**Vertical slide for a gantry router**

**Who and why**
- A maker is building one gantry router for his own workshop, to cut wood, plastics and aluminium. The gantry is ready. It needs a motor-driven linear slide to raise and lower the spindle.
- Quantity: one, to be running as soon as parts arrive.

**What it must do**
- Stroke 200 mm, with room beyond each end for homing.
- Carry an 8 kg spindle and clamp; guides take 1,000 N in all from spindle and cutting.
- Push 1,100 N along the stroke with a 2 N m stepper, 200 steps a turn, and survive that motor's stall.
- Travel at 4 m/min; one full step moves 0.03 mm at most.
- Position error over the stroke under 0.1 mm, play under 0.02 mm.

**Fits to**
- Gantry behind: four carriages, 150 mm apart across and 167 mm up. Each has four blind M5 threads, 6 mm deep, 36 mm across by 32 mm up, reached only from the front.
- Motor plate on the upper end: two M10 screws 175 mm apart, 15 mm in front of the gantry carriages' face, and an M8 midway, 9.5 mm in front of it. Its motor opening will be cut to suit.
- The spindle's front plate will be made to suit the slide. Motor, coupling, front plate and switches are outside this job.

**Limits**
- 450 mm long, 220 mm wide, 75 mm deep from the gantry carriages' face; 10 kg.
- Fixed parts hang no more than 5 mm below the lower gantry carriages, whose edge is 22 mm below their centres.
- Indoors, among chips and dust.
- Greased with the front plate on; worn parts replaceable with hand tools.

**Cost and making**
- About €400 for material, bought parts and machining.
- The maker uses a general jobbing shop with turning, sheet metal, welding, milling, printing and sawing, and the usual bearing, fastener, plastics and metal suppliers.

# The design

**What the cutter and the motor ask**

The spindle weighs only 8 × 9.81 = 78 N. Cutting sets the loads: 1,000 N on the guides and 1,100 N along the stroke. A stall is worse. If the drive is 88% efficient with a 5 mm lead, 2 N m gives 2π × 2 × 0.88 / 0.005, or about 2.2 kN. Everything between the motor and the gantry must hold that.

**Turning 2 N m into 1,100 N**

A belt on a pulley of 6.4 mm radius gives 2 / 0.0064 = 310 N, which is too little. A 16 × 4 trapezoidal screw at about 36% efficiency needs 1,100 × 0.004 / (2π × 0.36) = 1.9 N m. That is nearly the whole motor, though such a screw would hold the spindle with the power off.

A ball screw with 5 mm lead needs 1,100 × 0.005 / (2π × 0.88) = 1.0 N m, half of what the motor has. One full step is 5 / 200 = 0.025 mm, and 4 m/min takes 800 rpm. A 10 mm lead would halve the speed, but its step of 0.05 mm is too coarse.

I take a rolled 16 mm screw of class C7, whose lead error is about 0.05 mm in 300 mm. A ground screw would be better than the brief asks and would strain the budget. The root is about 13.2 mm across. Even if pinned at both ends over 304 mm, it buckles only at π² × 206,000 × 1,490 / 304² = 33 kN.

A plain single nut is shorter but keeps some axial play. I use a double nut, 79 mm long. Its spacer sets the two raceways 0.07 mm further apart than the lead, so the halves bear on opposite flanks.

**Rails between the gantry screws**

The gantry screws stand in columns 57 and 93 mm each side of the centre. Rails outside them would put the carriages' outer edges about 243 mm apart, over the 220 mm limit. Rails inside them would bring the carriages to 27.5 mm from the centre, where they would strike the 60 mm wide screw supports.

A size 15 profile rail fits between the columns at 78 mm, covering 70.5 to 85.5 mm. The plate is then 200 mm wide.

Each of the four carriages is rated at 11 kN. If the whole 1,000 N acts 300 mm below their middle, the lower pair sees 1,000 × (0.5 + 300/130) = 2.8 kN, or 1.4 kN a carriage.

**Fitting 200 mm of stroke into 400 mm**

The nut has 204.5 mm between the supports, which leaves 2.25 mm beyond the stroke at each end. Homing at 25 mm/s with 0.5 m/s² braking needs 0.6 mm. The nut's flange screws have heads 1.5 mm high. Ordinary 5 mm heads would leave only 0.5 mm.

The front plate must hold the carriages 130 mm apart along the rails. Their end seals then stay at least 3.3 mm inside the 400 mm rails from stop to stop. A 200 mm spacing would steady the spindle more, but needs rails over 460 mm long.

**One plate, stepped for depth**

Supports on a flat 30 mm plate would put the nut housing's top at 30 + 22 + 20 = 72 mm, close to the limit. I mill the middle down to 22.5 mm, which brings it to 64.5 mm. The rails sit on lands at 27.5 mm, each against an outer shoulder 2.5 mm high.

The carriages end up 9 mm below the nut housing, so the front plate needs a 9 mm pad over each. It then clears the supports by 3 mm.

The plate is 7075-T6 aluminium. Its volume of about 1.94 million mm³ weighs 5.5 kg; in steel it would weigh 15 kg and break the mass limit alone. 6061-T6 would carry the threads too, but 7075 is harder and resists wear when rails and supports are refitted. On one blank the extra cost is small.

A casting or special extrusion would need tooling for a single piece, so the plate is milled. A vacuum table holds it without clamps that could bow it. Lands, shoulders and floor are finished in one set-up, so the rails need no shims. Every step runs out at both ends, so a cutter leaves no corner radius in the way. The end holes are drilled in a jig.

**Sixteen screws around moving carriages**

The gantry threads are only 6 mm deep, so screw length and plate thickness must agree:

- The eight inner screws are M5 × 30 on 2 mm washers over the 22.5 mm floor, and engage 5.5 mm.
- The four upper outer ones sit in counterbores 5.5 mm deep, and also engage 5.5 mm.
- The four lower outer ones are M5 × 35 in plain holes, and engage 5 mm. A 9.5 mm counterbore on the last row would leave 1.25 mm of wall at the plate's end. I use heads 1.5 mm high instead, which the carriages clear by 0.3 mm.

The floor also has four plain 9 mm holes.

**Holding the screw at one end**

The fixed support, a BK10, has two angular contact bearings back to back and takes thrust both ways. The BF10 at the lower end has a deep groove bearing whose outer ring slides, so a warm screw can grow. Both are catalogue units, as are the rails, screw and nut housing. The plate is the only piece made.

The fixed support has no dowels and must hold by friction. Two M6 screws of class 10.9 at 14 N m each clamp with 14 / (0.2 × 0.006) = 11.7 kN. At a friction of 0.15 the two hold 3.5 kN against 2.2 kN. Its two other holes stay free; screws there would double the grip.

**Chips and grease**

Carriages and fixed support are sealed, the nut has a wiper at each end, and the lower bearing is shielded. The nut's 45 degree grease nipple points level between the carriages, where a 15 mm coupler just fits under the front plate. The carriages have plugged ports in their end caps.

**Building it and taking it apart**

1. Lay the rails against their shoulders, screw them down and push the carriages on from their keepers.
2. Fit the grease nipple, nut housing and both supports to the screw on the bench.
3. Lower this unit onto the floor. Push both supports against a 35 mm parallel laid along the floor's left wall, tighten four M6 screws and take the parallel out.
4. Screw the slide to the gantry, moving the carriages aside for the outer screws, then fit the front plate.

With the front plate, motor plate and coupling off, those four screws release the whole screw unit. On the gantry, the inner gantry screws stand where the long parallel lay, so a new unit is lined up with two short 35 mm blocks, one beside each support. No cable runs on the slide.

**Check against the brief**

- Stroke 200 mm: met, 204.5 mm between stops.
- Payload 8 kg and 1,000 N on the guides: within the carriages' rating, but missed in two points: nothing surely holds the spindle with the power off, and the upper half of the stroke is closed to the full 1,000 N. The plate and its screw joints are to be tested under load.
- Push of 1,100 N: 1.0 of 2 N m on paper; motor torque at feed speed to be tested.
- Stall: the support's grip is enough on paper; the bearings' axial rating must be confirmed and the stall tested.
- Speed 4 m/min: 800 rpm, to be tested with the motor.
- Step: met, 0.025 mm of the 0.03 mm allowed.
- Position error and play: to be tested; the screw's class takes about 0.05 mm of the 0.1 mm.
- Gantry and motor plate: met. The screw holes lie 36 × 32 mm apart in four groups at 150 × 167 mm; the upper end has two M10 threads 175 mm apart, 15 mm from the gantry carriages' face, and an M8 midway at 9.5 mm.
- Size: met, 405 × 200 × 64.5 mm against 450 × 220 × 75 mm. Overhang below the gantry carriages: met, flush where 5 mm is allowed.
- Mass: met by estimate; 5.5 kg of plate and about 3.4 kg of bought parts make 8.9 kg, under the 10 kg limit.
- Greasing: to be tested; the nut's coupler has only 1 mm to spare under the front plate, and the carriage ports must be reached from the ends.
- Chips and dust: not yet met; the lower screw heads still need a guard, described below, and the slide is then to be tested among chips.
- Hand-tool service: met; four M6 screws release the screw unit, M4 screws the rails, and the carriages slide off the rails' lower ends.
- Cost: not costed; bought parts, material and machining must be priced against the €400 before anything is ordered. The rolled screw, catalogue units and single milled plate serve it.

Three weak spots remain. A ball screw can run back, so the motor must hold the spindle and nothing does so for certain with the power off. The spindle could then sink onto a hand at the cutter, so before release the motor must have a spring-applied brake that grips when the current stops. The motor is outside this job, so the maker has to choose one with such a brake, and the model doesn't have it. The brake's torque is still to be worked out: the spindle alone turns the screw back with up to 78 × 0.005 / (2π) = 0.06 N m, and the front plate's weight and a stop from full speed add to that. Chips can lodge in the 0.3 mm over the lower screw heads and jam a carriage, so a guard that keeps them off has to be designed before release; the model has none yet. With the slide raised, the upper carriages stand 162.5 mm beyond the nearest gantry screws. There the full 1,000 N, 300 mm below the carriages' middle, pulls on the upper pair with 1,000 × (300/130 − 0.5) = 1.8 kN. That bends the plate by about 1,800 × 162.5³ / (3 × 71,700 × 271,000) = 0.13 mm, so heavy cuts belong lower in the stroke. For them the maker still has to set a travel limit at mid-stroke in the router's controller, above which the slide can't rise; the model doesn't have that either. The upper carriages then stand at most about 60 mm beyond the screws, and the same pull bends the plate by 1,800 × 60³ / (3 × 71,700 × 271,000) = 0.007 mm. The upper 100 mm are left for light cuts.

design.py (build123d, millimetres) builds the pieces and their assembly, and ends with product, the parts list, where each made piece names the folder of its shop programs. Its other words: bodies: what moves as one, the first standing still; joins: how the copies of a body hold; joints: a tree, each at 0 in the pose drawn; after: joints that move first; flexible: thin and springy; stops: copies that meet at the end of a range; couples: gears, screws, belts and cables; order: each copy with the way it comes from, and how far; show: about six seconds of the product at work; comes_out: pulls right out; part_of: the larger machine; carries: the load of its use; yearly: how many are made in a year; spec: the ratings, loads, sizes and flows of such a product; tools: tool points with their payload; unit: two parts of one bought reducer or screw. Part 1 of 2:

FILE: design.py
"""Ball screw slide: the bare Z axis of a gantry router, with its top plate and motor off.

X runs across, Y along the rails away from the drive end, Z up from the underside.
Round pieces are built along their own Z and laid along Y in the assembly.
"""
import math

from build123d import *


# ---- Base plate
BASE_W, BASE_L, BASE_H = 200, 400, 30
FLOOR_Z, FLOOR_W = 22.5, 130                # the supports stand on the floor
SEAT_Z = 27.5                               # the rails lie on the lands, against the outer shoulders
# The plate is screwed from the front to the gantry's four HGH20CA carriages: 36 x 32, M5 x 6 blind, 5 to 5.5 of thread engaged.
# The eight inner holes take ISO 4762 M5x30 on a 2 thick washer, the four counterbored ones M5x30, and the four outer ones
# at the far end M5x35 with the ultra-low head, which the slide's carriages clear by 0.3; the router's screws
GANTRY_M, GANTRY_X, GANTRY_Y, GANTRY_PITCH = 5, 75, (211, 378), (36, 32)
GANTRY_CBORE_D, GANTRY_CBORE_DEPTH = 9.5, 5.5                 # the outer holes of the nearer pair
ACCESS_D, ACCESS_X, ACCESS_Y = 9, 57, (61.5, 164)             # plain holes
END_M, END_X, END_Z = 10, 87.5, 15
MID_M, MID_Z = 8, 9.5                       # middle hole in the drive end
END_DEPTH = 20                              # their thread
RAIL_TAP_DEPTH, SUPPORT_TAP_DEPTH = 9, 16

# ---- Profile rail HGR15
RAIL_X, RAIL_W, RAIL_H = 78, 15, 15
RAIL_FOOT, RAIL_WAIST, RAIL_WAIST_Z = 3.5, 10, 5.7
RAIL_PITCH, RAIL_HOLES = 60, 7
RAIL_M, RAIL_SCREW_L = 4, 16                # length
RAIL_CBORE_D, RAIL_CBORE_DEPTH = 7.5, 5.3   # depth
SHOULDER_X = RAIL_X + RAIL_W / 2

# ---- Carriage HGH15CA; heights are over the rail's seat
CARRIAGE_Y = (32.5, 172.5)
CAR_W, CAR_L, CAR_TOP, CAR_BOTTOM = 34, 39.4, 28, 4.3
CAR_M, CAR_HOLES, CAR_TAP_DEPTH = 4, 26, 5  # depth
CAR_FLUTE_X, CAR_FLUTE_W, CAR_FLUTE_DEPTH = 5.3, 5.4, 0.6
CAR_DATUM_H, CAR_RELIEF = 6, 0.3            # the ground datum strip along one side
CAR_GAP, CAR_ROOF = 0.25, 17                # room beside and over the rail
CAP_GAP, KEEPER_GAP = 0.15, 0.2             # from the rail to the caps' scoops, and to retainer and bottom seals
CAP_W, CAP_L, CAP_TOP, CAP_BOTTOM, CAP_R = 33, 7.5, 24, 4.5, 1
SEAL_T, LIP_W, LIP_PLAY = 2, 1.2, 0.03
CAP_SCREW_M, CAP_SCREW_L, CAP_SCREW_X, CAP_SCREW_Z = 2, 14, 13.4, 12.4   # length
CAP_HEAD_D, CAP_HEAD_H = 4.2, 1.5
PORT_M, PORT_Z, PORT_MOUTH, PORT_DEPTH = 4, 19.7, 5, 4        # grease port
BALL_D, RACE_R, RETURN_D = 3.175, 1.62, 3.4
ROW_X, ROW_Z = 7.1, (8.9, 14.6)             # loaded rows
RETURN_X, RETURN_OUT = 13, 1.6              # return bores, splayed up and down
CAR_BALLS = 29                              # in each circuit
RETAINER_WINDOW, RETAINER_PITCH = (6.5, 10), 12
STRIP_W, STRIP_T, STRIP_LIP_Z = 5, 1, 8.2   # bottom seals
PEG_D, PEG_L, RETAINER_PEG, STRIP_PEG = 1, 1.5, (3, 16.1), (6.9, 6)           # they hold retainer and strips in the caps
ROW_SPAN = math.hypot(RETURN_X - ROW_X, RETURN_OUT)

# ---- Supports BK10 and BF10; heights are over the floor
CENTRE_H = 22
AXIS_Z = FLOOR_Z + CENTRE_H
SUP_W, SUP_H, SUP_SHOULDER_H, SUP_CROWN_W = 60, 39, 32.5, 34
SUP_EDGE, SUP_CORNER = 0.5, 1               # chamfers round the faces and along the corners
SUP_HOLE_X, SUP_M, SUP_SCREW_L = 23, 6, 40  # length
SUP_CBORE_D, SUP_CBORE_DEPTH = 11, 5
SUP_AXIAL_D, SUP_AXIAL_Z = 5.5, (7, 22)
FIXED_Y, FIXED_L, FIXED_HOLE_Y = 25, 25, (6, 19)
FLOAT_Y, FLOAT_L, FLOAT_HOLE_Y = 335, 20, (10,)
AC_BORE, AC_D, AC_W, AC_BALL, AC_BALLS = 10, 26, 8, 4.76, 9   # 7000 bearings, back to back
DG_BORE, DG_D, DG_W, DG_BALL, DG_BALLS = 8, 22, 7, 3.97, 7    # 608-ZZ bearing
OIL_SEAL_D, OIL_SEAL_W, OIL_SEAL_GRIP = 22, 4, 0.15           # DIN 3760 seals 14 x 22 x 4
RIM_D, RIM_T = 19, 1.5                      # the rim that each seal stops on
COVER_W, COVER_T, COVER_R = 34, 5.5, 2.5
COVER_RECESS_D, COVER_RECESS_DEPTH = 23, 0.5
COVER_M, COVER_HOLES, COVER_SCREW_L = 4, 23, 8                # length
COVER_CBORE_D, COVER_CBORE_DEPTH = 7.6, 4
COVER_TAP_DEPTH = 8
SPIGOT_D, SPIGOT_L = 25.95, 2.4
COVER_GAP = 0.4                             # under the cover: its spigot still clamps a pair that is 0.24 narrow in a seat 0.1 too deep
FLOAT_BORE, TAIL_D = DG_D + 0.02, DG_BORE + 0.005             # G7 round the 608, k5 inside it
COLLAR_D, COLLAR_BORE, COLLAR_L = 14, 10.02, 6
LOCK_M, LOCK_PITCH = 10, 1
LOCK_AF, LOCK_D, LOCK_T, LOCK_NOSE_D, LOCK_NOSE_L = 16, 19.5, 6, 13.5, 4
SET_M, SET_L, PAD_D, PAD_T = 3, 3, 2.4, 1.6
CLIP_GROOVE_D, CLIP_GROOVE_W, CLIP_T, CLIP_D = 7.6, 0.9, 0.8, 10.6   # DIN 471 for 8
CLIP_EAR_D, CLIP_EYE_D, CLIP_SLIT = 3, 1.2, 0.8
RACE_PLAY = 0.02                            # between a bearing's balls and its rings
BEARING_Y = FIXED_Y + SPIGOT_L - COVER_GAP
BEARING_DEPTH = BEARING_Y - FIXED_Y + 2 * AC_W
LOCK_Y = BEARING_Y - COLLAR_L - LOCK_NOSE_L - LOCK_T

# ---- Ball screw 1605; lengths are from the tip of the drive stub
SCREW_Y, SCREW_D, LEAD = -5, 16, 5
PITCH_R = 8.25                              # radius of the balls' path
ARCH_R, CONTACT, ARCH_PLAY = 1.72, 45, 0.015                  # Gothic arch of screw and nut: flank radius, contact angle, play of a ball
STUB_D, STUB_L, LOCK_THREAD_L = 8, 15, 13   # the thread's length
TAIL_L = 10
RACE_FROM = BEARING_Y + 2 * AC_W + COLLAR_L - SCREW_Y
RACE_TO = FLOAT_Y - SCREW_Y

# ---- Double ball nut, DIN 69051 form B flange; lengths are from the end of the barrel
NUT_Y, NUT_L, NUT_D = 131.5, 79, 28
FLANGED_L, SPACER_T = 42, 4                 # the flanged nut, and the spacer between it and the preload nut, inside the housing
PRELOAD_SHIM = 0.07                         # the spacer sets the two raceways this much further apart than the lead, just over their play
KEY_W, KEY_H, KEY_L = 4, 2.5, 11            # keeps the two nuts from turning against each other
NUT_BORE = 17
FLANGE_D, FLANGE_AF, FLANGE_T, FLANGE_PCD = 48, 40, 10, 38
FLANGE_M, FLANGE_SCREW_L, FLANGE_ANGLES = 5, 20, (-45, 0, 45, 135, 180, 225)
LOW_HEAD_D, LOW_HEAD_H, LOW_HEAD_KEY = 9, 1.5, 3              # ultra-low M5 heads, which leave the stroke its overtravel
WIPER_D, WIPER_L, WIPER_SET_M, WIPER_SET_L = 24, 5, 3, 6
WIPER_GAP, WIPER_GRIP = 0.3, 0.04           # labyrinth gap to the screw; tight in its recess
DEFLECTOR_D, DEFLECTOR_Z, DEFLECTOR_ANGLE = 10, 11, -30
CIRCUITS, NUT_BALLS, CIRCUITS_APART = 3, 17, 7 * LEAD         # in each nut; in each circuit; from one nut's to the other's
CROSSING, LIFT = 80, 2                      # balls cross a crest over 80 degrees
DEFLECTOR_GAP = 0.15                        # over the screw's crest, so that the channel's walls take each ball at its middle
SADDLE_L, SADDLE_W, SADDLE_D, SADDLE_SLANT = 15, 7, 23, 20    # the deflector's oblong foot, in a pocket of the bore
NIPPLE_M, NIPPLE_ANGLE, NIPPLE_THREAD_L = 6, 202.5, 5.5
NIPPLE_AF, NIPPLE_HEX_H, NIPPLE_NECK_D, NIPPLE_HEAD_D, NIPPLE_BORE = 9, 3.5, 4.5, 6.5, 1.5
NIPPLE_BEND, NIPPLE_KNEE, NIPPLE_REACH = 45, 6, 8.5           # its angle; from the seat to the knee; from there to the head's middle
NIPPLE_TURN = -math.degrees(math.asin(math.tan(math.radians(NIPPLE_ANGLE)) / math.tan(math.radians(NIPPLE_BEND))))
PRELOAD_L = NUT_L - FLANGED_L - SPACER_T
DEFLECTOR_TURN = 360 / CIRCUITS
DEFLECTOR_STEP = LEAD * (1 + DEFLECTOR_TURN / 360)
NUT_PHASE = (DEFLECTOR_Z - LEAD / 2 - LEAD * DEFLECTOR_ANGLE / 360) % LEAD
SCREW_PHASE = (NUT_Y + NUT_PHASE - SCREW_Y) % LEAD

# ---- Nut housing DSG16H
HOUSING_W, HOUSING_H, HOUSING_L, HOUSING_BEVEL = 52, 40, 40, 13
HOUSING_BORE = NUT_D + 0.03                 # slides over the ground barrel
HOUSING_M, HOUSING_HOLES = 5, (40, 24)
HOUSING_TAP_DEPTH, FLANGE_TAP_DEPTH = 10, 12
FLANGE_Y = NUT_Y + NUT_L - FLANGE_T

# ---- Seat of the router's top plate
# The plate lies on the nut housing and has a pad of this height (9) over each carriage; it then clears both supports by 3
TOP_PLATE_Z = AXIS_Z + HOUSING_H / 2
TOP_PLATE_PAD = TOP_PLATE_Z - SEAT_Z - CAR_TOP
CARRIAGE_PITCH = 130                        # at which the plate holds near and far carriages, so that all seals stay on the rails from stop to stop

# ---- Travel
STROKE = 200
NUT_BACK = FIXED_Y + FIXED_L - NUT_Y        # to where the barrel meets the fixed support
NUT_AHEAD = FLOAT_Y - NUT_Y - NUT_L - LOW_HEAD_H              # to where the flange screws meet the floating one
TRAVEL = NUT_AHEAD - NUT_BACK
OVERTRAVEL = (TRAVEL - STROKE) / 2          # 2.25 at each end; homing at 25 mm/s and 0.5 m/s2 stops in 0.6
CARRIAGE_BACK = (0, CARRIAGE_Y[0] + CARRIAGE_PITCH - CARRIAGE_Y[1])           # near and far carriages under the top plate, with the nut at its back stop
CARRIAGES_MEET = CARRIAGE_Y[0] - CARRIAGE_Y[1] + CAR_L + 2 * (CAP_L + SEAL_T + CAP_HEAD_H)   # a loose far carriage, pushed back against the near one

# ---- Threads and edges
PITCH = {2: 0.4, 3: 0.5, 4: 0.7, 5: 0.8, 6: 1, 8: 1.25, 10: 1.5}
TAP_DRILL = {3: 2.5, 4: 3.3, 5: 4.2, 6: 5, 8: 6.8, 10: 8.5}
CLEARANCE = {2: 2.2, 4: 4.5, 5: 5.5, 6: 6.6}
LEAD_IN, EDGE = 0.5, 0.3
UP = (Align.CENTER, Align.CENTER, Align.MIN)
DOWN = (Align.CENTER, Align.CENTER, Align.MAX)
SIDES = (-1, 1)

# ---- Hole patterns
RAIL_HOLE_Y = [BASE_L / 2 + (k - (RAIL_HOLES - 1) / 2) * RAIL_PITCH for k in range(RAIL_HOLES)]
RAIL_TAPS = [(s * RAIL_X, y) for s in SIDES for y in RAIL_HOLE_Y]
SUPPORT_TAPS = [(s * SUP_HOLE_X, y0 + y) for y0, ys in ((FIXED_Y, FIXED_HOLE_Y), (FLOAT_Y, FLOAT_HOLE_Y)) for y in ys for s in SIDES]
GANTRY_HOLES = [(s * GANTRY_X + i * GANTRY_PITCH[0] / 2, y + j * GANTRY_PITCH[1] / 2) for s in SIDES for i in SIDES for y in GANTRY_Y for j in SIDES]
GANTRY_INNER = [(x, y) for x, y in GANTRY_HOLES if abs(x) < GANTRY_X]
GANTRY_SUNK = [(x, y) for x, y in GANTRY_HOLES if abs(x) > GANTRY_X and y < sum(GANTRY_Y) / 2]
GANTRY_FLUSH = [point for point in GANTRY_HOLES if point not in GANTRY_INNER + GANTRY_SUNK]
ACCESS_HOLES = [(s * ACCESS_X, y) for s in SIDES for y in ACCESS_Y]
END_TAPS = [(-END_X, END_Z, END_M), (0, MID_Z, MID_M), (END_X, END_Z, END_M)]
COVER_POINTS = [(i * COVER_HOLES / 2, j * COVER_HOLES / 2) for i, j in ((-1, -1), (1, -1), (1, 1), (-1, 1))]
AXIAL_POINTS = [(s * SUP_HOLE_X, z) for s in SIDES for z in SUP_AXIAL_Z]
FLANGE_POINTS = [(FLANGE_PCD / 2 * math.cos(math.radians(a)), FLANGE_PCD / 2 * math.sin(math.radians(a))) for a in FLANGE_ANGLES]
HOUSING_POINTS = [(i * HOUSING_HOLES[0] / 2, (HOUSING_L + j * HOUSING_HOLES[1]) / 2) for i, j in ((-1, -1), (1, -1), (1, 1), (-1, 1))]


def drill_depth(m, depth):
    """A blind thread is drilled three pitches deeper."""
    return depth + 3 * PITCH[m]


def turned(outline):
    """The solid of an outline of (radius, z) about Z."""
    with BuildPart() as part:
        with BuildSketch(Plane.XZ):
            Polygon(*outline, align=None)
        revolve(axis=Axis.Z)
    return part.part


def tapped_hole(m, depth):
    """A blind thread below z = 0, with its run-out and the 140 degree point of its drill."""
    core, bottom = TAP_DRILL[m] / 2, drill_depth(m, depth)
    return turned([(0, 0), (0, -bottom - core * math.tan(math.radians(20))), (core, -bottom), (core, -depth), (m / 2, -depth), (m / 2, 0)])


def mouth(d, size=LEAD_IN):
    """The lead-in chamfer of a hole that opens upward at z = 0."""
    return turned([(0, 0), (0, -size), (d / 2, -size), (d / 2 + size, 0)])


def front(y=0):
    """A face that looks toward the drive end; its x and y are X and Z."""
    return Plane.XZ.offset(-y)


def back(y):
    """A face that looks away from the drive end; its x and y are -X and Z."""
    return Plane((0, y, 0), x_dir=(-1, 0, 0), z_dir=(0, 1, 0))


def thread(m, start, end, male=False, pitch=None):
    return {"male": male, "d": m, "pitch": pitch or PITCH[m], "from": list(start), "to": list(end)}


# ======== Made

def make_base_plate():
    """Origin: middle of the lower edge at the drive end."""
    half = [(FLOOR_W / 2, FLOOR_Z), (FLOOR_W / 2, SEAT_Z), (SHOULDER_X, SEAT_Z), (SHOULDER_X, BASE_H), (BASE_W / 2, BASE_H), (BASE_W / 2, 0)]
    with BuildPart() as part:
        with BuildSketch(front()):
            Polygon(*[(-x, z) for x, z in half], *reversed(half), align=None)
        extrude(amount=-BASE_L)
        fillet([edge for edge in part.edges().filter_by(Axis.Z) if abs(edge.center().X) > SHOULDER_X + EDGE], LEAD_IN)
        with Locations(*GANTRY_HOLES):
            Hole(CLEARANCE[GANTRY_M] / 2)
        with Locations(*[(x, y, BASE_H) for x, y in GANTRY_SUNK]):
            Cylinder(GANTRY_CBORE_D / 2, GANTRY_CBORE_DEPTH, align=DOWN, mode=Mode.SUBTRACT)
        with Locations(*[(x, y, FLOOR_Z) for x, y in GANTRY_INNER], *[(x, y, BASE_H) for x, y in GANTRY_FLUSH]):
            add(mouth(CLEARANCE[GANTRY_M]), mode=Mode.SUBTRACT)
        with Locations(*[(x, y, FLOOR_Z) for x, y in ACCESS_HOLES]):
            Hole(ACCESS_D / 2)
            add(mouth(ACCESS_D), mode=Mode.SUBTRACT)
        with Locations(*[(x, y, SEAT_Z) for x, y in RAIL_TAPS]):
            add(tapped_hole(RAIL_M, RAIL_TAP_DEPTH), mode=Mode.SUBTRACT)
        with Locations(*[(x, y, FLOOR_Z) for x, y in SUPPORT_TAPS]):
            add(tapped_hole(SUP_M, SUPPORT_TAP_DEPTH), mode=Mode.SUBTRACT)
        for x, z, m in END_TAPS:
            with Locations(front() * Pos(x, z)):
                add(tapped_hole(m, END_DEPTH), mode=Mode.SUBTRACT)
    return part.part


# ======== Bought: supports BK10 and BF10, nut housing DSG16H

def support_outline():
    """The stepped end view of both supports, (x, z), clockwise from the lower left."""
    w, crown, c = SUP_W / 2, SUP_CROWN_W / 2, SUP_CORNER
    half = [(crown - c, SUP_H), (crown, SUP_H - c), (crown, SUP_SHOULDER_H), (w - LEAD_IN, SUP_SHOULDER_H), (w, SUP_SHOULDER_H - LEAD_IN), (w, c), (w - c, 0)]
    return [(-x, z) for x, z in reversed(half)] + half


def support_block(length, hole_y):
    """The block that both supports share, with its mounting holes. Origin: middle of the lower front edge."""
    with BuildPart() as part:
        with BuildSketch(front()):
            Polygon(*reversed(support_outline()), align=None)
        extrude(amount=-length)
        ends = part.edges().group_by(Axis.Y)
        chamfer(ends[0] + ends[-1], SUP_EDGE)
        with Locations(*[(s * SUP_HOLE_X, y, SUP_SHOULDER_H) for s in SIDES for y in hole_y]):
            CounterBoreHole(CLEARANCE[SUP_M] / 2, SUP_CBORE_D / 2, SUP_CBORE_DEPTH)
            add(mouth(SUP_CBORE_D, EDGE), mode=Mode.SUBTRACT)
        with Locations(*[face * Pos(x, z) for face in (front(), back(length)) for x, z in AXIAL_POINTS]):
            add(mouth(SUP_AXIAL_D, EDGE), mode=Mode.SUBTRACT)
        with Locations(*[front() * Pos(x, z) for x, z in AXIAL_POINTS]):
            Hole(SUP_AXIAL_D / 2)
    return part.part


def make_fixed_housing():
    with BuildPart() as part:
        add(support_block(FIXED_L, FIXED_HOLE_Y))
        with Locations(front() * Pos(0, CENTRE_H)):
            Cylinder(AC_D / 2, BEARING_DEPTH, align=DOWN, mode=Mode.SUBTRACT)           # H7 seat of the 7000 pair
            Cylinder(OIL_SEAL_D / 2, FIXED_L - RIM_T, align=DOWN, mode=Mode.SUBTRACT)   # H8 seat of the seal
            Hole(RIM_D / 2)
            add(mouth(AC_D), mode=Mode.SUBTRACT)
            with Locations((0, 0, -BEARING_DEPTH)):
                add(mouth(OIL_SEAL_D, EDGE), mode=Mode.SUBTRACT)
            with Locations(*COVER_POINTS):
                add(tapped_hole(COVER_M, COVER_TAP_DEPTH), mode=Mode.SUBTRACT)
        with Locations(back(FIXED_L) * Pos(0, CENTRE_H)):
            add(mouth(RIM_D), mode=Mode.SUBTRACT)
    return part.part


def make_floating_housing():
    with BuildPart() as part:
        add(support_block(FLOAT_L, FLOAT_HOLE_Y))
        with Locations(front() * Pos(0, CENTRE_H)):
            Hole(FLOAT_BORE / 2)                                                        # the 608's outer ring slides in it
        with Locations(*[face * Pos(0, CENTRE_H) for face in (front(), back(FLOAT_L))]):
            add(mouth(FLOAT_BORE), mode=Mode.SUBTRACT)
    return part.part


def make_bearing_cover():
    """Origin: middle of the outer face; the spigot points to +Z."""
    outside = Plane.XY.rotated((180, 0, 0))
    with BuildPart() as part:
        with BuildSketch():
            RectangleRounded(COVER_W, COVER_W, COVER_R)
        extrude(amount=COVER_T)
        chamfer(part.edges().group_by(Axis.Z)[0], SUP_EDGE)
        with Locations((0, 0, COVER_T)):
            Cylinder(SPIGOT_D / 2, SPIGOT_L, align=UP)
        chamfer(part.edges().group_by(Axis.Z)[-1], EDGE)
        with Locations((0, 0, COVER_T + SPIGOT_L)):
            CounterBoreHole(RIM_D / 2, OIL_SEAL_D / 2, COVER_T + SPIGOT_L - RIM_T)      # H8 seat of the seal
            add(mouth(OIL_SEAL_D, EDGE), mode=Mode.SUBTRACT)
        Cylinder(COVER_RECESS_D / 2, COVER_RECESS_DEPTH, align=UP, mode=Mode.SUBTRACT)
        with Locations(*[outside * Pos(x, y) for x, y in COVER_POINTS]):
            CounterBoreHole(CLEARANCE[COVER_M] / 2, COVER_CBORE_D / 2, COVER_CBORE_DEPTH)
    return part.part


def make_collar():
    with BuildPart() as part:
        Cylinder(COLLAR_D / 2, COLLAR_L, align=UP)
        Hole(COLLAR_BORE / 2)
        chamfer(part.edges().filter_by(GeomType.CIRCLE), EDGE)
    return part.part


def make_locknut():
    """Origin: middle of the outer face; the nose points to +Z, the set screw lies in the corner at 45 degrees."""
    with BuildPart() as part:
        Cylinder(LOCK_D / 2, LOCK_T, align=UP)
        chamfer(part.edges().filter_by(GeomType.CIRCLE), EDGE)
        Box(LOCK_AF, LOCK_AF, LOCK_T, align=UP, mode=Mode.INTERSECT)
        Cylinder(LOCK_NOSE_D / 2, LOCK_T + LOCK_NOSE_L, align=UP)
        chamfer(part.edges().group_by(Axis.Z)[-1], EDGE)
        Hole(LOCK_M / 2)
        with Locations(Pos(0, 0, LOCK_T + LOCK_NOSE_L), Rot(180, 0, 0)):
            add(mouth(LOCK_M, EDGE), mode=Mode.SUBTRACT)
        with Locations(Plane((0, 0, LOCK_T / 2), z_dir=(1, 1, 0))):
            Cylinder(SET_M / 2, LOCK_D, align=UP, mode=Mode.SUBTRACT)
    return part.part


def make_thread_pad():
    with BuildPart() as part:
        Cylinder(PAD_D / 2, PAD_T, align=UP)
    return part.part


def housing_outline():
    """The end view of the nut housing, (x, z) about the screw, clockwise from the lower left."""
    w, h = HOUSING_W / 2, HOUSING_H / 2
    half = [(w - EDGE, h), (w, h - EDGE), (w, HOUSING_BEVEL - h), (w - HOUSING_BEVEL, -h)]
    return [(-x, z) for x, z in reversed(half)] + half


def make_nut_housing():
    """Origin: on the screw's axis, in the front face."""
    with BuildPart() as part:
        with BuildSketch(front()):
            Polygon(*reversed(housing_outline()), align=None)
        extrude(amount=-HOUSING_L)
        ends = part.edges().group_by(Axis.Y)
        chamfer(ends[0] + ends[-1], EDGE)
        with Locations(front()):
            Hole(HOUSING_BORE / 2)
        with Locations(front(), back(HOUSING_L)):
            add(mouth(HOUSING_BORE), mode=Mode.SUBTRACT)
        with Locations(*[back(HOUSING_L) * Pos(x, z) for x, z in FLANGE_POINTS]):
            add(tapped_hole(FLANGE_M, FLANGE_TAP_DEPTH), mode=Mode.SUBTRACT)
        with Locations(*[(x, y, HOUSING_H / 2) for x, y in HOUSING_POINTS]):
            add(tapped_hole(HOUSING_M, HOUSING_TAP_DEPTH), mode=Mode.SUBTRACT)
            add(mouth(HOUSING_M, EDGE), mode=Mode.SUBTRACT)
    return part.part


# ======== Bought: rails and carriages. A carriage's parts have their origin on the rail's seat.

def rail_section(grow=0.0):
    """The rail's section with its four raceways, grown all round by a gap."""
    w, waist = RAIL_W / 2 + grow, RAIL_WAIST / 2 + grow
    half = [(w - LEAD_IN, 0), (w, LEAD_IN), (w, RAIL_FOOT + grow), (waist, RAIL_WAIST_Z + grow), (waist, ROW_Z[0] - RACE_R), (waist + LEAD_IN, ROW_Z[0]),
            (w, ROW_Z[0]), (w, ROW_Z[1]), (ROW_X, ROW_Z[1]), (ROW_X, RAIL_H + grow)]
    with BuildSketch() as section:
        Polygon(*half, *[(-x, z) for x, z in reversed(half)], align=None)
        with Locations(*[(s * ROW_X, z) for s in SIDES for z in ROW_Z]):
            Circle(RACE_R - grow, mode=Mode.SUBTRACT)
    return section.sketch


def tunnel_section():
    """The room for the rail, the loaded balls and the retainer in a carriage's body."""
    with BuildSketch() as section:
        Rectangle(RAIL_W + 2 * CAR_GAP, ROW_Z[1], align=(Align.CENTER, Align.MIN))
        Rectangle(2 * ROW_X, CAR_ROOF, align=(Align.CENTER, Align.MIN))
        with Locations(*[(s * ROW_X, z) for s in SIDES for z in ROW_Z]):
            Circle(RACE_R)
    return section.sketch


def seal_opening():
    """The window in an end seal, a lip's width clear of the rail."""
    w, waist = RAIL_W / 2 + LIP_W, ROW_X - RACE_R + LIP_W
    half = [(w, 0), (w, RAIL_FOOT + LIP_W), (waist, RAIL_WAIST_Z + LIP_W), (waist, ROW_Z[0] - LIP_W), (w, ROW_Z[0] + LIP_W), (w, ROW_Z[1] - LIP_W), (waist, RAIL_H + LIP_W)]
    with BuildSketch() as section:
        Polygon(*half, *[(-x, z) for x, z in reversed(half)], align=None)
    return section.sketch


def cap_section():
    with BuildSketch() as section:
        with Locations((0, (CAP_TOP + CAP_BOTTOM) / 2)):
            RectangleRounded(CAP_W, CAP_TOP - CAP_BOTTOM, CAP_R)
        with Locations(*[(s * CAP_SCREW_X, CAP_SCREW_Z) for s in SIDES]):
            Circle(CLEARANCE[CAP_SCREW_M] / 2, mode=Mode.SUBTRACT)
    return section.sketch


def circuit_planes():
    """The plane of each ball circuit: x from the loaded row to its return bore, y along the rail."""
    planes = []
    for s in SIDES:
        for z, splay in zip(ROW_Z, SIDES):
            across = Vector(s * (RETURN_X - ROW_X), 0, splay * RETURN_OUT)
            planes.append(Plane(Vector(s * ROW_X, 0, z) + across / 2, x_dir=across, z_dir=across.cross(Vector(0, 1, 0))))
    return planes


def make_rail():
    with BuildPart() as part:
        with BuildSketch(front()):
            add(rail_section())
        extrude(amount=-BASE_L)
        with Locations(*[(0, y, RAIL_H) for y in RAIL_HOLE_Y]):
            CounterBoreHole(CLEARANCE[RAIL_M] / 2, RAIL_CBORE_D / 2, RAIL_CBORE_DEPTH)
            add(mouth(RAIL_CBORE_D, EDGE), mode=Mode.SUBTRACT)
        chamfer(part.faces().sort_by(Axis.Z)[-1].outer_wire().edges().filter_by(Axis.X), LEAD_IN)
    return part.part


def make_carriage_body():
    with BuildPart() as part:
        with BuildSketch(front()) as section:
            with Locations((0, CAR_BOTTOM)):
                Rectangle(CAR_W, CAR_TOP - CAR_BOTTOM, align=(Align.CENTER, Align.MIN))
            chamfer(section.vertices(), LEAD_IN)
            with Locations((CAR_W / 2, CAR_TOP - CAR_DATUM_H)):
                Rectangle(CAR_RELIEF, CAR_TOP, align=(Align.MAX, Align.MAX), mode=Mode.SUBTRACT)
            with Locations(*[(s * CAR_FLUTE_X, CAR_TOP) for s in SIDES]):
                Trapezoid(CAR_FLUTE_W, CAR_FLUTE_DEPTH, 45, rotation=180, align=(Align.CENTER, Align.MIN), mode=Mode.SUBTRACT)
            add(tunnel_section(), mode=Mode.SUBTRACT)
            with Locations(*[(s * RETURN_X, z + splay * RETURN_OUT) for s in SIDES for z, splay in zip(ROW_Z, SIDES)]):
                Circle(RETURN_D / 2, mode=Mode.SUBTRACT)
            with Locations(*[(s * (RAIL_W / 2 + CAR_GAP), CAR_BOTTOM) for s in SIDES]):
                Rectangle(2 * (STRIP_W - CAR_GAP), 2 * STRIP_T, mode=Mode.SUBTRACT)
        extrude(amount=CAR_L / 2, both=True)
        with Locations((0, 0, CAR_TOP)):
            with GridLocations(CAR_HOLES, CAR_HOLES, 2, 2):
                add(tapped_hole(CAR_M, CAR_TAP_DEPTH), mode=Mode.SUBTRACT)
                add(mouth(CAR_M, EDGE), mode=Mode.SUBTRACT)
        with Locations(*[face * Pos(s * CAP_SCREW_X, CAP_SCREW_Z) for face in (front(-CAR_L / 2), back(CAR_L / 2)) for s in SIDES]):
            Cylinder(CAP_SCREW_M / 2, CAP_SCREW_L - CAP_L, align=DOWN, mode=Mode.SUBTRACT)
    return part.part


def make_end_cap():
    """From the body's end face toward -Y. Its scoops reach into the rail's grooves and lead each row into its turning channel."""
    with BuildPart() as part:
        with BuildSketch(front()):
            add(cap_section())
            add(rail_section(CAP_GAP), mode=Mode.SUBTRACT)
        extrude(amount=CAP_L)
        with Locations(*[front() * Pos(s * x, z) for s in SIDES for x, z in (RETAINER_PEG, STRIP_PEG)]):
            Cylinder(PEG_D / 2, PEG_L, align=UP, mode=Mode.SUBTRACT)
        with Locations(*circuit_planes()):
            Torus(ROW_SPAN / 2, RETURN_D / 2, mode=Mode.SUBTRACT)
        with Locations(front(-CAP_L) * Pos(0, PORT_Z)):
            CounterBoreHole(PORT_M / 4, PORT_M / 2, PORT_DEPTH)
        with Locations((0, 0, PORT_Z)):
            Box(PORT_M / 2, PORT_M / 2, PORT_Z, align=DOWN, mode=Mode.SUBTRACT)         # grease way down to the rail
    return part.part


def make_end_seal():
    with BuildPart() as part:
        with BuildSketch(front()):
            add(cap_section())
            add(seal_opening(), mode=Mode.SUBTRACT)
            with Locations((0, PORT_Z)):
                Circle(PORT_MOUTH / 2, mode=Mode.SUBTRACT)
        extrude(amount=SEAL_T)
        rim = part.faces().sort_by(Axis.Y)[0].outer_wire().edges()
        fillet([edge for edge in rim if abs(edge.center().X) > CAP_W / 2 - CAP_R or edge.center().Z > PORT_Z], EDGE)
    return part.part


def make_seal_lip():
    """The rubber wiper moulded into the end seal's opening."""
    with BuildPart() as part:
        with BuildSketch(front()):
            add(seal_opening())
            add(cap_section(), mode=Mode.INTERSECT)
            add(rail_section(LIP_PLAY), mode=Mode.SUBTRACT)
        extrude(amount=SEAL_T)
    return part.part


def make_seal_screw():
    with BuildPart() as part:
        Cylinder(CAP_HEAD_D / 2, CAP_HEAD_H, align=UP)
        fillet(part.edges().group_by(Axis.Z)[-1], CAP_HEAD_H * 0.6)
        Cylinder(CAP_SCREW_M / 2, CAP_SCREW_L, align=DOWN)
        with Locations((0, 0, CAP_HEAD_H)):
            for angle in (0, 90):
                Box(CAP_HEAD_D / 2, CAP_HEAD_D / 8, CAP_HEAD_H * 0.7, rotation=(0, 0, angle), align=DOWN, mode=Mode.SUBTRACT)
    return part.part


def make_carriage_circuit():
    """One closed train of balls, in its own plane."""
    with BuildSketch() as track:
        SlotCenterToCenter(CAR_L, ROW_SPAN, rotation=90)
    path = track.wire()
    with BuildPart() as part:
        with Locations(*[path @ (k / CAR_BALLS) for k in range(CAR_BALLS)]):
            Sphere(BALL_D / 2)
    return part.part


def make_ball_retainer():
    """The ladder over the rail; its edges wrap the upper rows, whose opening is then narrower than a ball."""
    with BuildPart() as part:
        with BuildSketch(front()):
            with Locations((0, CAR_ROOF)):
                Rectangle(2 * ROW_X, CAR_ROOF - RAIL_H - KEEPER_GAP, align=(Align.CENTER, Align.MAX))
            with Locations(*[(s * ROW_X, ROW_Z[1]) for s in SIDES]):
                Circle(RACE_R, mode=Mode.SUBTRACT)
        extrude(amount=CAR_L / 2, both=True)
        with Locations(*[front() * Pos(s * RETAINER_PEG[0], RETAINER_PEG[1]) for s in SIDES]):
            Cylinder(PEG_D / 2, CAR_L + 2 * PEG_L)
        with BuildSketch(Plane.XY.offset(CAR_ROOF)):
            with GridLocations(0, RETAINER_PITCH, 1, 3):
                RectangleRounded(*RETAINER_WINDOW, CAP_R)
        extrude(amount=RAIL_H - CAR_ROOF, mode=Mode.SUBTRACT)
    return part.part


def make_bottom_seal():
    """The strip under the right leg; its lip rises in the rail's waist and cradles the lower row, which it keeps in the carriage."""
    outer, inner, top = RAIL_W / 2 + STRIP_W, RAIL_W / 2 + CAR_GAP, CAR_BOTTOM + STRIP_T
    with BuildPart() as part:
        with BuildSketch(front()):
            Polygon((0, CAR_BOTTOM), (outer, CAR_BOTTOM), (outer, top), (inner, top), (inner, STRIP_LIP_Z), (0, STRIP_LIP_Z), align=None)
            add(rail_section(KEEPER_GAP), mode=Mode.SUBTRACT)
            with Locations((ROW_X, ROW_Z[0])):
                Circle(RACE_R, mode=Mode.SUBTRACT)
        extrude(amount=CAR_L / 2, both=True)
        with Locations(front() * Pos(*STRIP_PEG)):
            Cylinder(PEG_D / 2, CAR_L + 2 * PEG_L)
    return part.part


# ======== Bought: ball screw and nut

def raceway(phase, start, end, gap=0.0):
    """The helical Gothic-arch track that covers start to end, one solid a turn, less a gap all round; it crosses +X at z = phase."""
    helix = Helix(LEAD, LEAD, PITCH_R)
    offset = ARCH_R - BALL_D / 2 - ARCH_PLAY
    across, along, flank = offset * math.cos(math.radians(CONTACT)), offset * math.sin(math.radians(CONTACT)), ARCH_R - gap
    depth, width = math.sqrt(flank ** 2 - along ** 2) - across, math.sqrt(flank ** 2 - across ** 2) - along
    corners = [(depth, 0), (0, width), (-depth, 0), (0, -width)]
    with BuildPart() as turn:
        with BuildSketch(Plane((PITCH_R, 0, 0), x_dir=(1, 0, 0), z_dir=(0, 1, 0))):
            with BuildLine():
                for a, b in zip(corners, corners[1:] + corners[:1]):
                    RadiusArc(a, b, -flank)
            make_face()
        sweep(path=helix, is_frenet=True)
    first, last = math.floor((start - phase - width) / LEAD), math.ceil((end - phase + width) / LEAD)
    return [Pos(0, 0, phase + k * LEAD) * turn.part for k in range(first, last)]


def make_ball_screw():
    """Origin: tip of the drive stub. Its ends are machined for BK10 and BF10 supports."""
    end, groove = RACE_TO + TAIL_L, RACE_TO + DG_W
    with BuildPart() as part:
        with Locations((0, 0, RACE_FROM)):
            Cylinder(SCREW_D / 2, RACE_TO - RACE_FROM, rotation=(0, 0, 90), align=UP)
        add(raceway(SCREW_PHASE, RACE_FROM, RACE_TO), mode=Mode.SUBTRACT)
        add(turned([(0, 0), (STUB_D / 2 - LEAD_IN, 0), (STUB_D / 2, LEAD_IN), (STUB_D / 2, STUB_L), (LOCK_M / 2 - LEAD_IN, STUB_L),
                    (LOCK_M / 2, STUB_L + LEAD_IN), (AC_BORE / 2, RACE_FROM), (0, RACE_FROM)]))
        add(turned([(0, RACE_TO), (TAIL_D / 2, RACE_TO), (TAIL_D / 2, groove), (CLIP_GROOVE_D / 2, groove), (CLIP_GROOVE_D / 2, groove + CLIP_GROOVE_W),
                    (TAIL_D / 2, groove + CLIP_GROOVE_W), (TAIL_D / 2, end - LEAD_IN), (TAIL_D / 2 - LEAD_IN, end), (0, end)]))
    return part.part


def radial(angle, z, r=0):
    """A place on a round piece whose Z points outward."""
    return Pos(0, 0, z) * Rot(0, 0, angle) * Pos(r, 0, 0) * Rot(0, 90, 0)


def deflector_places(side):
    """Of the preload nut (-1) or the flanged nut (1)."""
    first = DEFLECTOR_Z + (side > 0) * CIRCUITS_APART + side * PRELOAD_SHIM / 2
    return [Pos(0, 0, first + k * DEFLECTOR_STEP) * Rot(0, 0, DEFLECTOR_ANGLE + k * DEFLECTOR_TURN) for k in range(CIRCUITS)]


def circuit_point(angle):
    """The balls' path about a deflector on +X: one turn of the helix, and an S over the crest back to its start."""
    angle = (angle + 180) % 360 - 180
    t = min(max(angle / CROSSING + 0.5, 0), 1)
    r = PITCH_R + LIFT * math.sin(math.pi * t) ** 2
    z = LEAD * (angle / 360 + 0.5 - t ** 3 * (10 - 15 * t + 6 * t * t))
    return Vector(r * math.cos(math.radians(angle)), r * math.sin(math.radians(angle)), z)


def deflector_seat():
    """The room of a deflector on +X: an oblong pocket that spans the whole crossing, and a round hole through the wall."""
    with BuildPart() as part:
        with BuildSketch(Plane.YZ):
            SlotOverall(SADDLE_L, SADDLE_W, rotation=-SADDLE_SLANT)
        extrude(amount=NUT_D)
        Cylinder(SADDLE_D / 2, NUT_D, rotation=(0, 0, 180), mode=Mode.INTERSECT)
        with Locations(radial(0, 0)):
            Cylinder(DEFLECTOR_D / 2, NUT_D, align=UP)
    return part.part


def key_place():
    """The middle of the key's underside, in the spacer."""
    return radial(DEFLECTOR_ANGLE + DEFLECTOR_TURN, PRELOAD_L + SPACER_T / 2, NUT_D / 2 - KEY_H - EDGE)


def keyway():
    with BuildPart() as part:
        with BuildSketch(Plane(key_place())):
            SlotOverall(KEY_L, KEY_W)
        extrude(amount=2 * KEY_H)
    return part.part


def nut_barrel(side, start, end):
    """What both nuts share: the ground barrel with its raceway, the deflectors' seats and the keyway."""
    with BuildPart() as part:
        with Locations((0, 0, start)):
            Cylinder(NUT_D / 2, end - start, align=UP)
            chamfer(part.edges().group_by(Axis.Z)[0], LEAD_IN)
            Cylinder(NUT_BORE / 2, end - start, rotation=(0, 0, 150), align=UP, mode=Mode.SUBTRACT)
        add(raceway(NUT_PHASE + side * PRELOAD_SHIM / 2, start, end), mode=Mode.SUBTRACT)
        with Locations(*deflector_places(side)):
            add(deflector_seat(), mode=Mode.SUBTRACT)
        add(keyway(), mode=Mode.SUBTRACT)
    return part.part


def make_preload_nut():
    """The plain half of the double nut. Origin, as for all its parts: middle of the barrel's end."""
    with BuildPart() as part:
        add(nut_barrel(-1, 0, PRELOAD_L))
        Cylinder(WIPER_D / 2, WIPER_L, align=UP, mode=Mode.SUBTRACT)
    return part.part


def make_nut_spacer():
    """Ground to thickness, so that the two nuts bear on opposite flanks of the screw."""
    with BuildPart() as part:
        with BuildSketch(Plane.XY.offset(PRELOAD_L)):
            Circle(NUT_D / 2)
            Circle(NUT_BORE / 2, mode=Mode.SUBTRACT)
        extrude(amount=SPACER_T)
        add(keyway(), mode=Mode.SUBTRACT)
    return part.part


def make_nut_key():
    with BuildPart() as part:
        with BuildSketch():
            SlotOverall(KEY_L, KEY_W)
        extrude(amount=KEY_H)
    return part.part


def make_ball_nut():
    """The flanged half of the double nut; the flange's flats face +-Y."""
    with BuildPart() as part:
        add(nut_barrel(1, NUT_L - FLANGED_L, NUT_L))
        with BuildSketch(Plane.XY.offset(NUT_L - FLANGE_T)):
            Circle(FLANGE_D / 2)
            Rectangle(FLANGE_D, FLANGE_AF, mode=Mode.INTERSECT)
            Circle(WIPER_D / 2, mode=Mode.SUBTRACT)
            with Locations(*FLANGE_POINTS):
                Circle(CLEARANCE[FLANGE_M] / 2, mode=Mode.SUBTRACT)
        extrude(amount=FLANGE_T)
        with Locations((0, 0, NUT_L - WIPER_L)):
            Cylinder(WIPER_D / 2, WIPER_L, align=UP, mode=Mode.SUBTRACT)
        with Locations(radial(-90, NUT_L - WIPER_L / 2)):
            Cylinder(WIPER_SET_M / 2, FLANGE_D, align=UP, mode=Mode.SUBTRACT)
        with Locations(radial(NIPPLE_ANGLE, NUT_L - FLANGE_T / 2, FLANGE_D / 2)):
            Cylinder(NIPPLE_M / 2, NIPPLE_THREAD_L + 1, align=DOWN, mode=Mode.SUBTRACT)
        with Locations(radial(NIPPLE_ANGLE, NUT_L - WIPER_L - NIPPLE_M / 4)):
            Cylinder(NIPPLE_M / 6, FLANGE_D / 2, align=UP, mode=Mode.SUBTRACT)          # grease way to the raceway
    return part.part


def make_deflector():
    """On +X of the nut's axis, and put in from the bore: the S-shaped return channel lies in its foot, and its round back shows outside."""
    path = Spline(*[circuit_point(a) for a in range(-CROSSING, CROSSING + 1, CROSSING // 16)])
    with BuildPart() as part:
        add(deflector_seat())
        Cylinder(NUT_D / 2, NUT_D, rotation=(0, 0, 180), mode=Mode.INTERSECT)
        Cylinder(SCREW_D / 2 + DEFLECTOR_GAP, NUT_D, rotation=(0, 0, 180), mode=Mode.SUBTRACT)
        with BuildSketch(Plane(path @ 0, z_dir=path % 0)):
            Circle(RETURN_D / 2)
        sweep(path=path, mode=Mode.SUBTRACT)
    return part.part


def make_nut_circuit():
    """One closed train of balls, about the same origin as its deflector."""
    path = Polyline(*[circuit_point(a) for a in range(360)], close=True).wire()
    with BuildPart() as part:
        with Locations(*[path @ (k / NUT_BALLS) for k in range(NUT_BALLS)]):
            Sphere(BALL_D / 2)
    return part.part


def make_wiper():
    """A ring whose helical lip runs in the screw's groove; the lip crosses +X at half its length."""
    with BuildPart() as lip:
        add(raceway(WIPER_L / 2, 0, WIPER_L, WIPER_GAP))
        Cylinder(WIPER_D / 2, WIPER_L, align=UP, mode=Mode.INTERSECT)
    with BuildPart() as part:
        Cylinder((WIPER_D + WIPER_GRIP) / 2, WIPER_L, align=UP)
        Cylinder(SCREW_D / 2 + WIPER_GAP, WIPER_L, rotation=(0, 0, 90), align=UP, mode=Mode.SUBTRACT)
        add(lip.part)
    return part.part


def make_grease_nipple():
    """DIN 71412 B, M6. Origin: the face that bears on the flange; the head leans toward +X."""
    knee, tip = Pos(0, 0, NIPPLE_KNEE) * Rot(0, NIPPLE_BEND, 0), NIPPLE_REACH + 0.35 * NIPPLE_HEAD_D
    with BuildPart() as part:
        with BuildSketch():
            RegularPolygon(NIPPLE_AF / 2, 6, major_radius=False)
        extrude(amount=NIPPLE_HEX_H)
        Cylinder(NIPPLE_M / 2, NIPPLE_THREAD_L, align=DOWN)
        Cylinder(NIPPLE_M / 2, NIPPLE_KNEE, align=UP)
        with Locations(knee):
            Sphere(NIPPLE_HEAD_D / 2)
            Cylinder(NIPPLE_NECK_D / 2, tip, align=UP)
            with Locations((0, 0, NIPPLE_REACH)):
                Sphere(NIPPLE_HEAD_D / 2, -40, 40, align=None)
            Cylinder(NIPPLE_BORE / 2, tip, align=UP, mode=Mode.SUBTRACT)
            Sphere(NIPPLE_BORE, mode=Mode.SUBTRACT)
        with Locations((0, 0, NIPPLE_KNEE)):
            Cylinder(NIPPLE_BORE / 2, NIPPLE_KNEE + NIPPLE_THREAD_L, align=DOWN, mode=Mode.SUBTRACT)
    return part.part


# ======== Bought: bearings, seals and fasteners

def bearing_ring(bore, d, width, ball, outer, relieved=False, shields=False):
    """A ring with its raceway, on z = 0. A relieved ring has its upper shoulder cut away: angular contact."""
    middle = (bore + d) / 4
    low, high = (middle + ball * 0.3, d / 2) if outer else (bore / 2, middle - ball * 0.3)
    with BuildPart() as part:
        with BuildSketch(Plane.XZ) as section:
            with Locations((low, 0)):
                Rectangle(high - low, width, align=Align.MIN)
            chamfer(section.vertices().group_by(Axis.X)[-1 if outer else 0], EDGE)
            with Locations((middle, width / 2)):
                Circle(ball / 2 + RACE_PLAY, mode=Mode.SUBTRACT)
                if relieved:
                    Rectangle(ball * 0.95, width, align=(Align.CENTER, Align.MIN), mode=Mode.SUBTRACT)
            if shields:
                with Locations((middle + EDGE / 2, LEAD_IN), (middle + EDGE / 2, width - LEAD_IN)):
                    Rectangle(ball * 0.6, EDGE)
        revolve(axis=Axis.Z)
    return part.part


def ball_cage(bore, d, width, ball, count):
    middle = (bore + d) / 4
    with BuildPart() as part:
        with Locations((0, 0, width / 2)):
            Cylinder(middle + ball / 10, ball / 3)
            Cylinder(middle - ball / 10, ball / 3, mode=Mode.SUBTRACT)
            with PolarLocations(middle, count, start_angle=90):
                Sphere(ball / 2)
    return part.part


def make_fixed_outer_ring():
    return bearing_ring(AC_BORE, AC_D, AC_W, AC_BALL, outer=True, relieved=True)


def make_fixed_inner_ring():
    return bearing_ring(AC_BORE, AC_D, AC_W, AC_BALL, outer=False)


def make_fixed_ball_cage():
    return ball_cage(AC_BORE, AC_D, AC_W, AC_BALL, AC_BALLS)


def make_floating_outer_ring():
    return bearing_ring(DG_BORE, DG_D, DG_W, DG_BALL, outer=True, shields=True)


def make_floating_inner_ring():
    return bearing_ring(DG_BORE, DG_D, DG_W, DG_BALL, outer=False)


def make_floating_ball_cage():
    return ball_cage(DG_BORE, DG_D, DG_W, DG_BALL, DG_BALLS)


def make_shaft_seal():
    """Its back lies on z = 0; it is drawn free, so the rim presses in its seat and the lip on the collar."""
    r, lip, w, wall = (OIL_SEAL_D + OIL_SEAL_GRIP) / 2, COLLAR_D / 2 - OIL_SEAL_GRIP, OIL_SEAL_W, OIL_SEAL_W / 4
    return turned([(lip + wall, 0), (r, 0), (r, w), (r - wall, w), (r - wall, wall), (lip + 1.6 * wall, wall), (lip + 1.4 * wall, w - wall / 2),
                   (lip + wall / 2, w - wall / 2), (lip, w - 1.3 * wall)])


def make_circlip():
    with BuildPart() as part:
        with BuildSketch():
            Circle(CLIP_D / 2)
            with Locations(*[(s * (CLIP_EAR_D + CLIP_SLIT / 2) / 2, CLIP_D / 2) for s in SIDES]):
                Circle(CLIP_EAR_D / 2)
                Circle(CLIP_EYE_D / 2, mode=Mode.SUBTRACT)
            Circle(CLIP_GROOVE_D / 2, mode=Mode.SUBTRACT)
            Rectangle(CLIP_SLIT, CLIP_D, align=(Align.CENTER, Align.MIN), mode=Mode.SUBTRACT)
        extrude(amount=CLIP_T)
    return part.part


def cap_screw(m, length):
    """ISO 4762. Origin: under the head."""
    head, key = {4: (7, 3), 6: (10, 5)}[m]
    with BuildPart() as part:
        Cylinder(head / 2, m, align=UP)
        Cylinder(m / 2, length, align=DOWN)
        ends = part.edges().group_by(Axis.Z)
        chamfer(ends[0] + ends[-1], m / 10)
        with BuildSketch(Plane.XY.offset(m)):
            RegularPolygon(key / 2, 6, major_radius=False)
        extrude(amount=-0.55 * m, mode=Mode.SUBTRACT)
    return part.part


def set_screw(m, length):
    """ISO 4026. Origin: middle of its top face."""
    with BuildPart() as part:
        Cylinder(m / 2, length, align=DOWN)
        chamfer(part.edges().group_by(Axis.Z)[0], 0.12 * m)
        with BuildSketch():
            RegularPolygon(m / 4, 6, major_radius=False)
        extrude(amount=-0.4 * m, mode=Mode.SUBTRACT)
    return part.part


def make_rail_screw():
    return cap_screw(RAIL_M, RAIL_SCREW_L)


def make_support_screw():
    return cap_screw(SUP_M, SUP_SCREW_L)


def make_cover_screw():
    return cap_screw(COVER_M, COVER_SCREW_L)


def make_flange_screw():
    """Ultra-low head. Origin: under the head."""
    with BuildPart() as part:
        Cylinder(LOW_HEAD_D / 2, LOW_HEAD_H, align=UP)
        Cylinder(FLANGE_M / 2, FLANGE_SCREW_L, align=DOWN)
        ends = part.edges().group_by(Axis.Z)
        chamfer(ends[0] + ends[-1], EDGE)
        with BuildSketch(Plane.XY.offset(LOW_HEAD_H)):
            RegularPolygon(LOW_HEAD_KEY / 2, 6, major_radius=False)
        extrude(amount=-0.4 * FLANGE_M, mode=Mode.SUBTRACT)
    return part.part


def make_locknut_set_screw():
    return set_screw(SET_M, SET_L)


def make_wiper_set_screw():
    return set_screw(WIPER_SET_M, WIPER_SET_L)


def make_grease_plug():
    return set_screw(PORT_M, PORT_DEPTH)


def on_axis(y, turn=0, flip=False):
    """A place on the screw's axis; the piece's Z points away from the drive end, or toward it if flipped."""
    return Pos(0, y, AXIS_Z) * Rot(90 if flip else -90, 0, 0) * Rot(0, 0, turn)

if __name__ == "__main__":
    rail, rail_screw, support_screw = make_rail(), make_rail_screw(), make_support_screw()
    carriage_body, end_cap, end_seal, seal_lip = make_carriage_body(), make_end_cap(), make_end_seal(), make_seal_lip()
    seal_screw, grease_plug, retainer, bottom_seal = make_seal_screw(), make_grease_plug(), make_ball_retainer(), make_bottom_seal()
    carriage_circuit, nut_circuit, deflector, wiper = make_carriage_circuit(), make_nut_circuit(), make_deflector(), make_wiper()
    outer_ring, inner_ring, cage = make_fixed_outer_ring(), make_fixed_inner_ring(), make_fixed_ball_cage()
    shaft_seal, collar, cover_screw, flange_screw = make_shaft_seal(), make_collar(), make_cover_screw(), make_flange_screw()

    carriages = [Pos(s * RAIL_X, y, SEAT_Z) for y in CARRIAGE_Y for s in SIDES]
    both_ways = [place * Rot(0, 0, turn) for place in carriages for turn in (0, 180)]
    caps = [place * Pos(0, -CAR_L / 2, 0) for place in both_ways]
    seals = [place * Pos(0, -CAP_L, 0) for place in caps]
    nut, cover, locknut = on_axis(NUT_Y), on_axis(FIXED_Y - COVER_GAP - COVER_T), on_axis(LOCK_Y, -45)
    pair = [on_axis(BEARING_Y + AC_W, flip=flip) for flip in (True, False)]
    wipers = [nut * Pos(0, 0, z) * Rot(0, 0, 360 * (z + WIPER_L / 2 - NUT_PHASE) / LEAD) for z in (0, NUT_L - WIPER_L)]
    fitted = SUPPORT_TAPS[2:]               # the fixed support's front holes stay empty

    assembly = Compound(children=[
        Location() * make_base_plate(),  # Base plate-1
        *[Pos(s * RAIL_X, 0, SEAT_Z) * rail for s in SIDES],  # Rail
        *[Pos(x, y, SEAT_Z + RAIL_H - RAIL_CBORE_DEPTH) * rail_screw for x, y in RAIL_TAPS],  # Rail screw
        *[place * carriage_body for place in carriages],  # Carriage body
        *[place * end_cap for place in caps],  # End cap
        *[place * end_seal for place in seals],  # End seal
        *[place * seal_lip for place in seals],  # Seal lip
        *[place * front(-SEAL_T).location * Pos(s * CAP_SCREW_X, CAP_SCREW_Z) * seal_screw for place in seals for s in SIDES],  # Seal screw
        *[place * front().location * Pos(0, PORT_Z) * grease_plug for place in seals],  # Grease plug
        *[place * plane.location * carriage_circuit for place in carriages for plane in circuit_planes()],  # Carriage balls
        *[place * retainer for place in carriages],  # Ball retainer
        *[place * bottom_seal for place in both_ways],  # Bottom seal
        on_axis(SCREW_Y) * make_ball_screw(),  # Ball screw-1
        nut * make_ball_nut(),  # Ball nut-1
        nut * make_preload_nut(),  # Preload nut-1
        nut * make_nut_spacer(),  # Nut spacer-1
        nut * key_place() * make_nut_key(),  # Nut key-1
        *[nut * place * deflector for s in SIDES for place in deflector_places(s)],  # Deflector
        *[nut * place * Pos(0, 0, -s * PRELOAD_SHIM / 4) * nut_circuit for s in SIDES for place in deflector_places(s)],  # Nut balls
        *[place * wiper for place in wipers],  # Wiper
        nut * radial(-90, NUT_L - WIPER_L / 2, WIPER_D / 2 + WIPER_SET_L) * make_wiper_set_screw(),  # Wiper set screw-1
        nut * radial(NIPPLE_ANGLE, NUT_L - FLANGE_T / 2, FLANGE_D / 2) * Rot(0, 0, NIPPLE_TURN) * make_grease_nipple(),  # Grease nipple-1
        Pos(0, FLANGE_Y - HOUSING_L, AXIS_Z) * make_nut_housing(),  # Nut housing-1
        *[nut * Pos(x, y, NUT_L) * flange_screw for x, y in FLANGE_POINTS],  # Flange screw
        Pos(0, FIXED_Y, FLOOR_Z) * make_fixed_housing(),  # Fixed housing-1
        *[place * outer_ring for place in pair],  # Fixed outer ring
        *[place * cage for place in pair],  # Fixed ball cage
        *[place * inner_ring for place in pair],  # Fixed inner ring
        cover * Pos(0, 0, RIM_T) * shaft_seal,  # Shaft seal-1
        on_axis(FIXED_Y + FIXED_L - RIM_T, flip=True) * shaft_seal,  # Shaft seal-2
        cover * make_bearing_cover(),  # Bearing cover-1
        *[cover * Pos(x, y, COVER_CBORE_DEPTH) * Rot(180, 0, 0) * cover_screw for x, y in COVER_POINTS],  # Cover screw
        *[on_axis(y) * collar for y in (BEARING_Y - COLLAR_L, BEARING_Y + 2 * AC_W)],  # Collar
        locknut * make_locknut(),  # Locknut-1
        locknut * radial(45, LOCK_T / 2, LOCK_M / 2) * make_thread_pad(),  # Thread pad-1
        locknut * radial(45, LOCK_T / 2, LOCK_M / 2 + PAD_T + SET_L) * make_locknut_set_screw(),  # Locknut set screw-1
        Pos(0, FLOAT_Y, FLOOR_Z) * make_floating_housing(),  # Floating housing-1
        on_axis(FLOAT_Y) * make_floating_outer_ring(),  # Floating outer ring-1
        on_axis(FLOAT_Y) * make_floating_ball_cage(),  # Floating ball cage-1
        on_axis(FLOAT_Y) * make_floating_inner_ring(),  # Floating inner ring-1
        on_axis(FLOAT_Y + DG_W) * make_circlip(),  # Circlip-1
        *[Pos(x, y, FLOOR_Z + SUP_SHOULDER_H - SUP_CBORE_DEPTH) * support_screw for x, y in fitted],  # Support screw
    ])


def copies(name, count, first=1):
    return [f"{name}-{k}" for k in range(first, first + count)]


def carriage(k):
    """All parts of the k-th carriage, from 0."""
    counts = {"Carriage body": 1, "End cap": 2, "End seal": 2, "Seal lip": 2, "Seal screw": 4, "Grease plug": 2, "Carriage balls": 4, "Ball retainer": 1, "Bottom seal": 2}
    return [copy for name, n in counts.items() for copy in copies(name, n, k * n + 1)]


def bearing(kind, k=1):
    return [f"{kind} {part}-{k}" for part in ("outer ring", "ball cage", "inner ring")]


CARRIAGE = "linear guide carriage HGH15CA, 11 kN"
BALL_SCREW = "rolled ball screw 1605 C7 x 350 with preloaded flanged double nut, 2 x 3 circuits, 58-62 HRC, ends machined"
FIXED_SUPPORT = "fixed support unit BK10, sealed, with angular contact ball bearings 7000 10x26x8 back to back"
LOCKNUT = "locknut M10x1 with set screw and brass pad, supplied with the BK10"
FLOATING_BEARING = "deep groove ball bearing 608-ZZ 8x22x7, supplied with the BF10"
CARRIAGE_NAMES = ["near left carriage", "near right carriage", "far left carriage", "far right carriage"]
NUT_PARTS = ["Ball nut-1", "Preload nut-1", "Nut spacer-1", "Nut key-1", *copies("Deflector", 2 * CIRCUITS), *copies("Nut balls", 2 * CIRCUITS),
             *copies("Wiper", 2), "Wiper set screw-1"]
FROM_DRIVE_END, FROM_FAR_END, FROM_ABOVE = [0, -1, 0], [0, 1, 0], [0, 0, 1]
NIPPLE_WAY = [math.cos(math.radians(NIPPLE_ANGLE)), 0, -math.sin(math.radians(NIPPLE_ANGLE))]


def stroke_at(position):
    """Screw and carriages at one place of the stroke, as the router's top plate would keep them."""
    return {"screw": (NUT_BACK + OVERTRAVEL + position) * 360 / LEAD,
            **{name: CARRIAGE_BACK[k // 2] + OVERTRAVEL + position for k, name in enumerate(CARRIAGE_NAMES)}}


product = {
    "name": "Ball screw slide, 200 mm stroke",
    "yearly": 1,                            # a single build for a home-made router
    "part_of": "gantry router",
    "pieces": {
        "Base plate": {"folder": "base_plate", "material": "aluminium 7075-T6", "finish": "aluminium"},
        "Nut housing": {"bought": "nut housing DSG16H", "material": "aluminium 6061-T6", "finish": "aluminium", "grams": 130,
                        "threads": [*[thread(FLANGE_M, (x, HOUSING_L, z), (x, HOUSING_L - FLANGE_TAP_DEPTH, z)) for x, z in FLANGE_POINTS],
                                    *[thread(HOUSING_M, (x, y, HOUSING_H / 2), (x, y, HOUSING_H / 2 - HOUSING_TAP_DEPTH)) for x, y in HOUSING_POINTS]]},
        "Fixed housing": {"bought": FIXED_SUPPORT, "material": "steel C45", "finish": "blackened steel", "grams": 270,
                          "threads": [thread(COVER_M, (x, 0, CENTRE_H + z), (x, COVER_TAP_DEPTH, CENTRE_H + z)) for x, z in COVER_POINTS]},
        "Bearing cover": {"bought": FIXED_SUPPORT, "material": "steel C45", "finish": "blackened steel", "grams": 30},
        "Cover screw": {"bought": FIXED_SUPPORT, "material": "steel", "finish": "blackened steel", "grams": 1.8,
                        "threads": [thread(COVER_M, (0, 0, 0), (0, 0, -COVER_SCREW_L), male=True)]},
        "Collar": {"bought": "hardened spacer collar 10x14x6, supplied with the BK10", "material": "steel C45", "finish": "steel", "grams": 3.5},
        "Locknut": {"bought": LOCKNUT, "material": "steel C45", "finish": "blackened steel", "grams": 10,
                    "threads": [thread(LOCK_M, (0, 0, 0), (0, 0, LOCK_T + LOCK_NOSE_L), pitch=LOCK_PITCH),
                                thread(SET_M, *[radial(45, LOCK_T / 2, across / 2).position for across in (LOCK_D, LOCK_M)])]},
        "Thread pad": {"bought": LOCKNUT, "material": "brass C360", "finish": "brass", "grams": 0.06},
        "Locknut set screw": {"bought": LOCKNUT, "material": "steel", "finish": "blackened steel", "grams": 0.1,
                              "threads": [thread(SET_M, (0, 0, 0), (0, 0, -SET_L), male=True)]},
        "Floating housing": {"bought": "floating support BF10, housing", "material": "steel C45", "finish": "blackened steel", "grams": 245},
        "Rail": {"bought": "profile rail HGR15 x 400, hardened and ground", "material": "steel", "finish": "#45423e steel", "grams": 570},
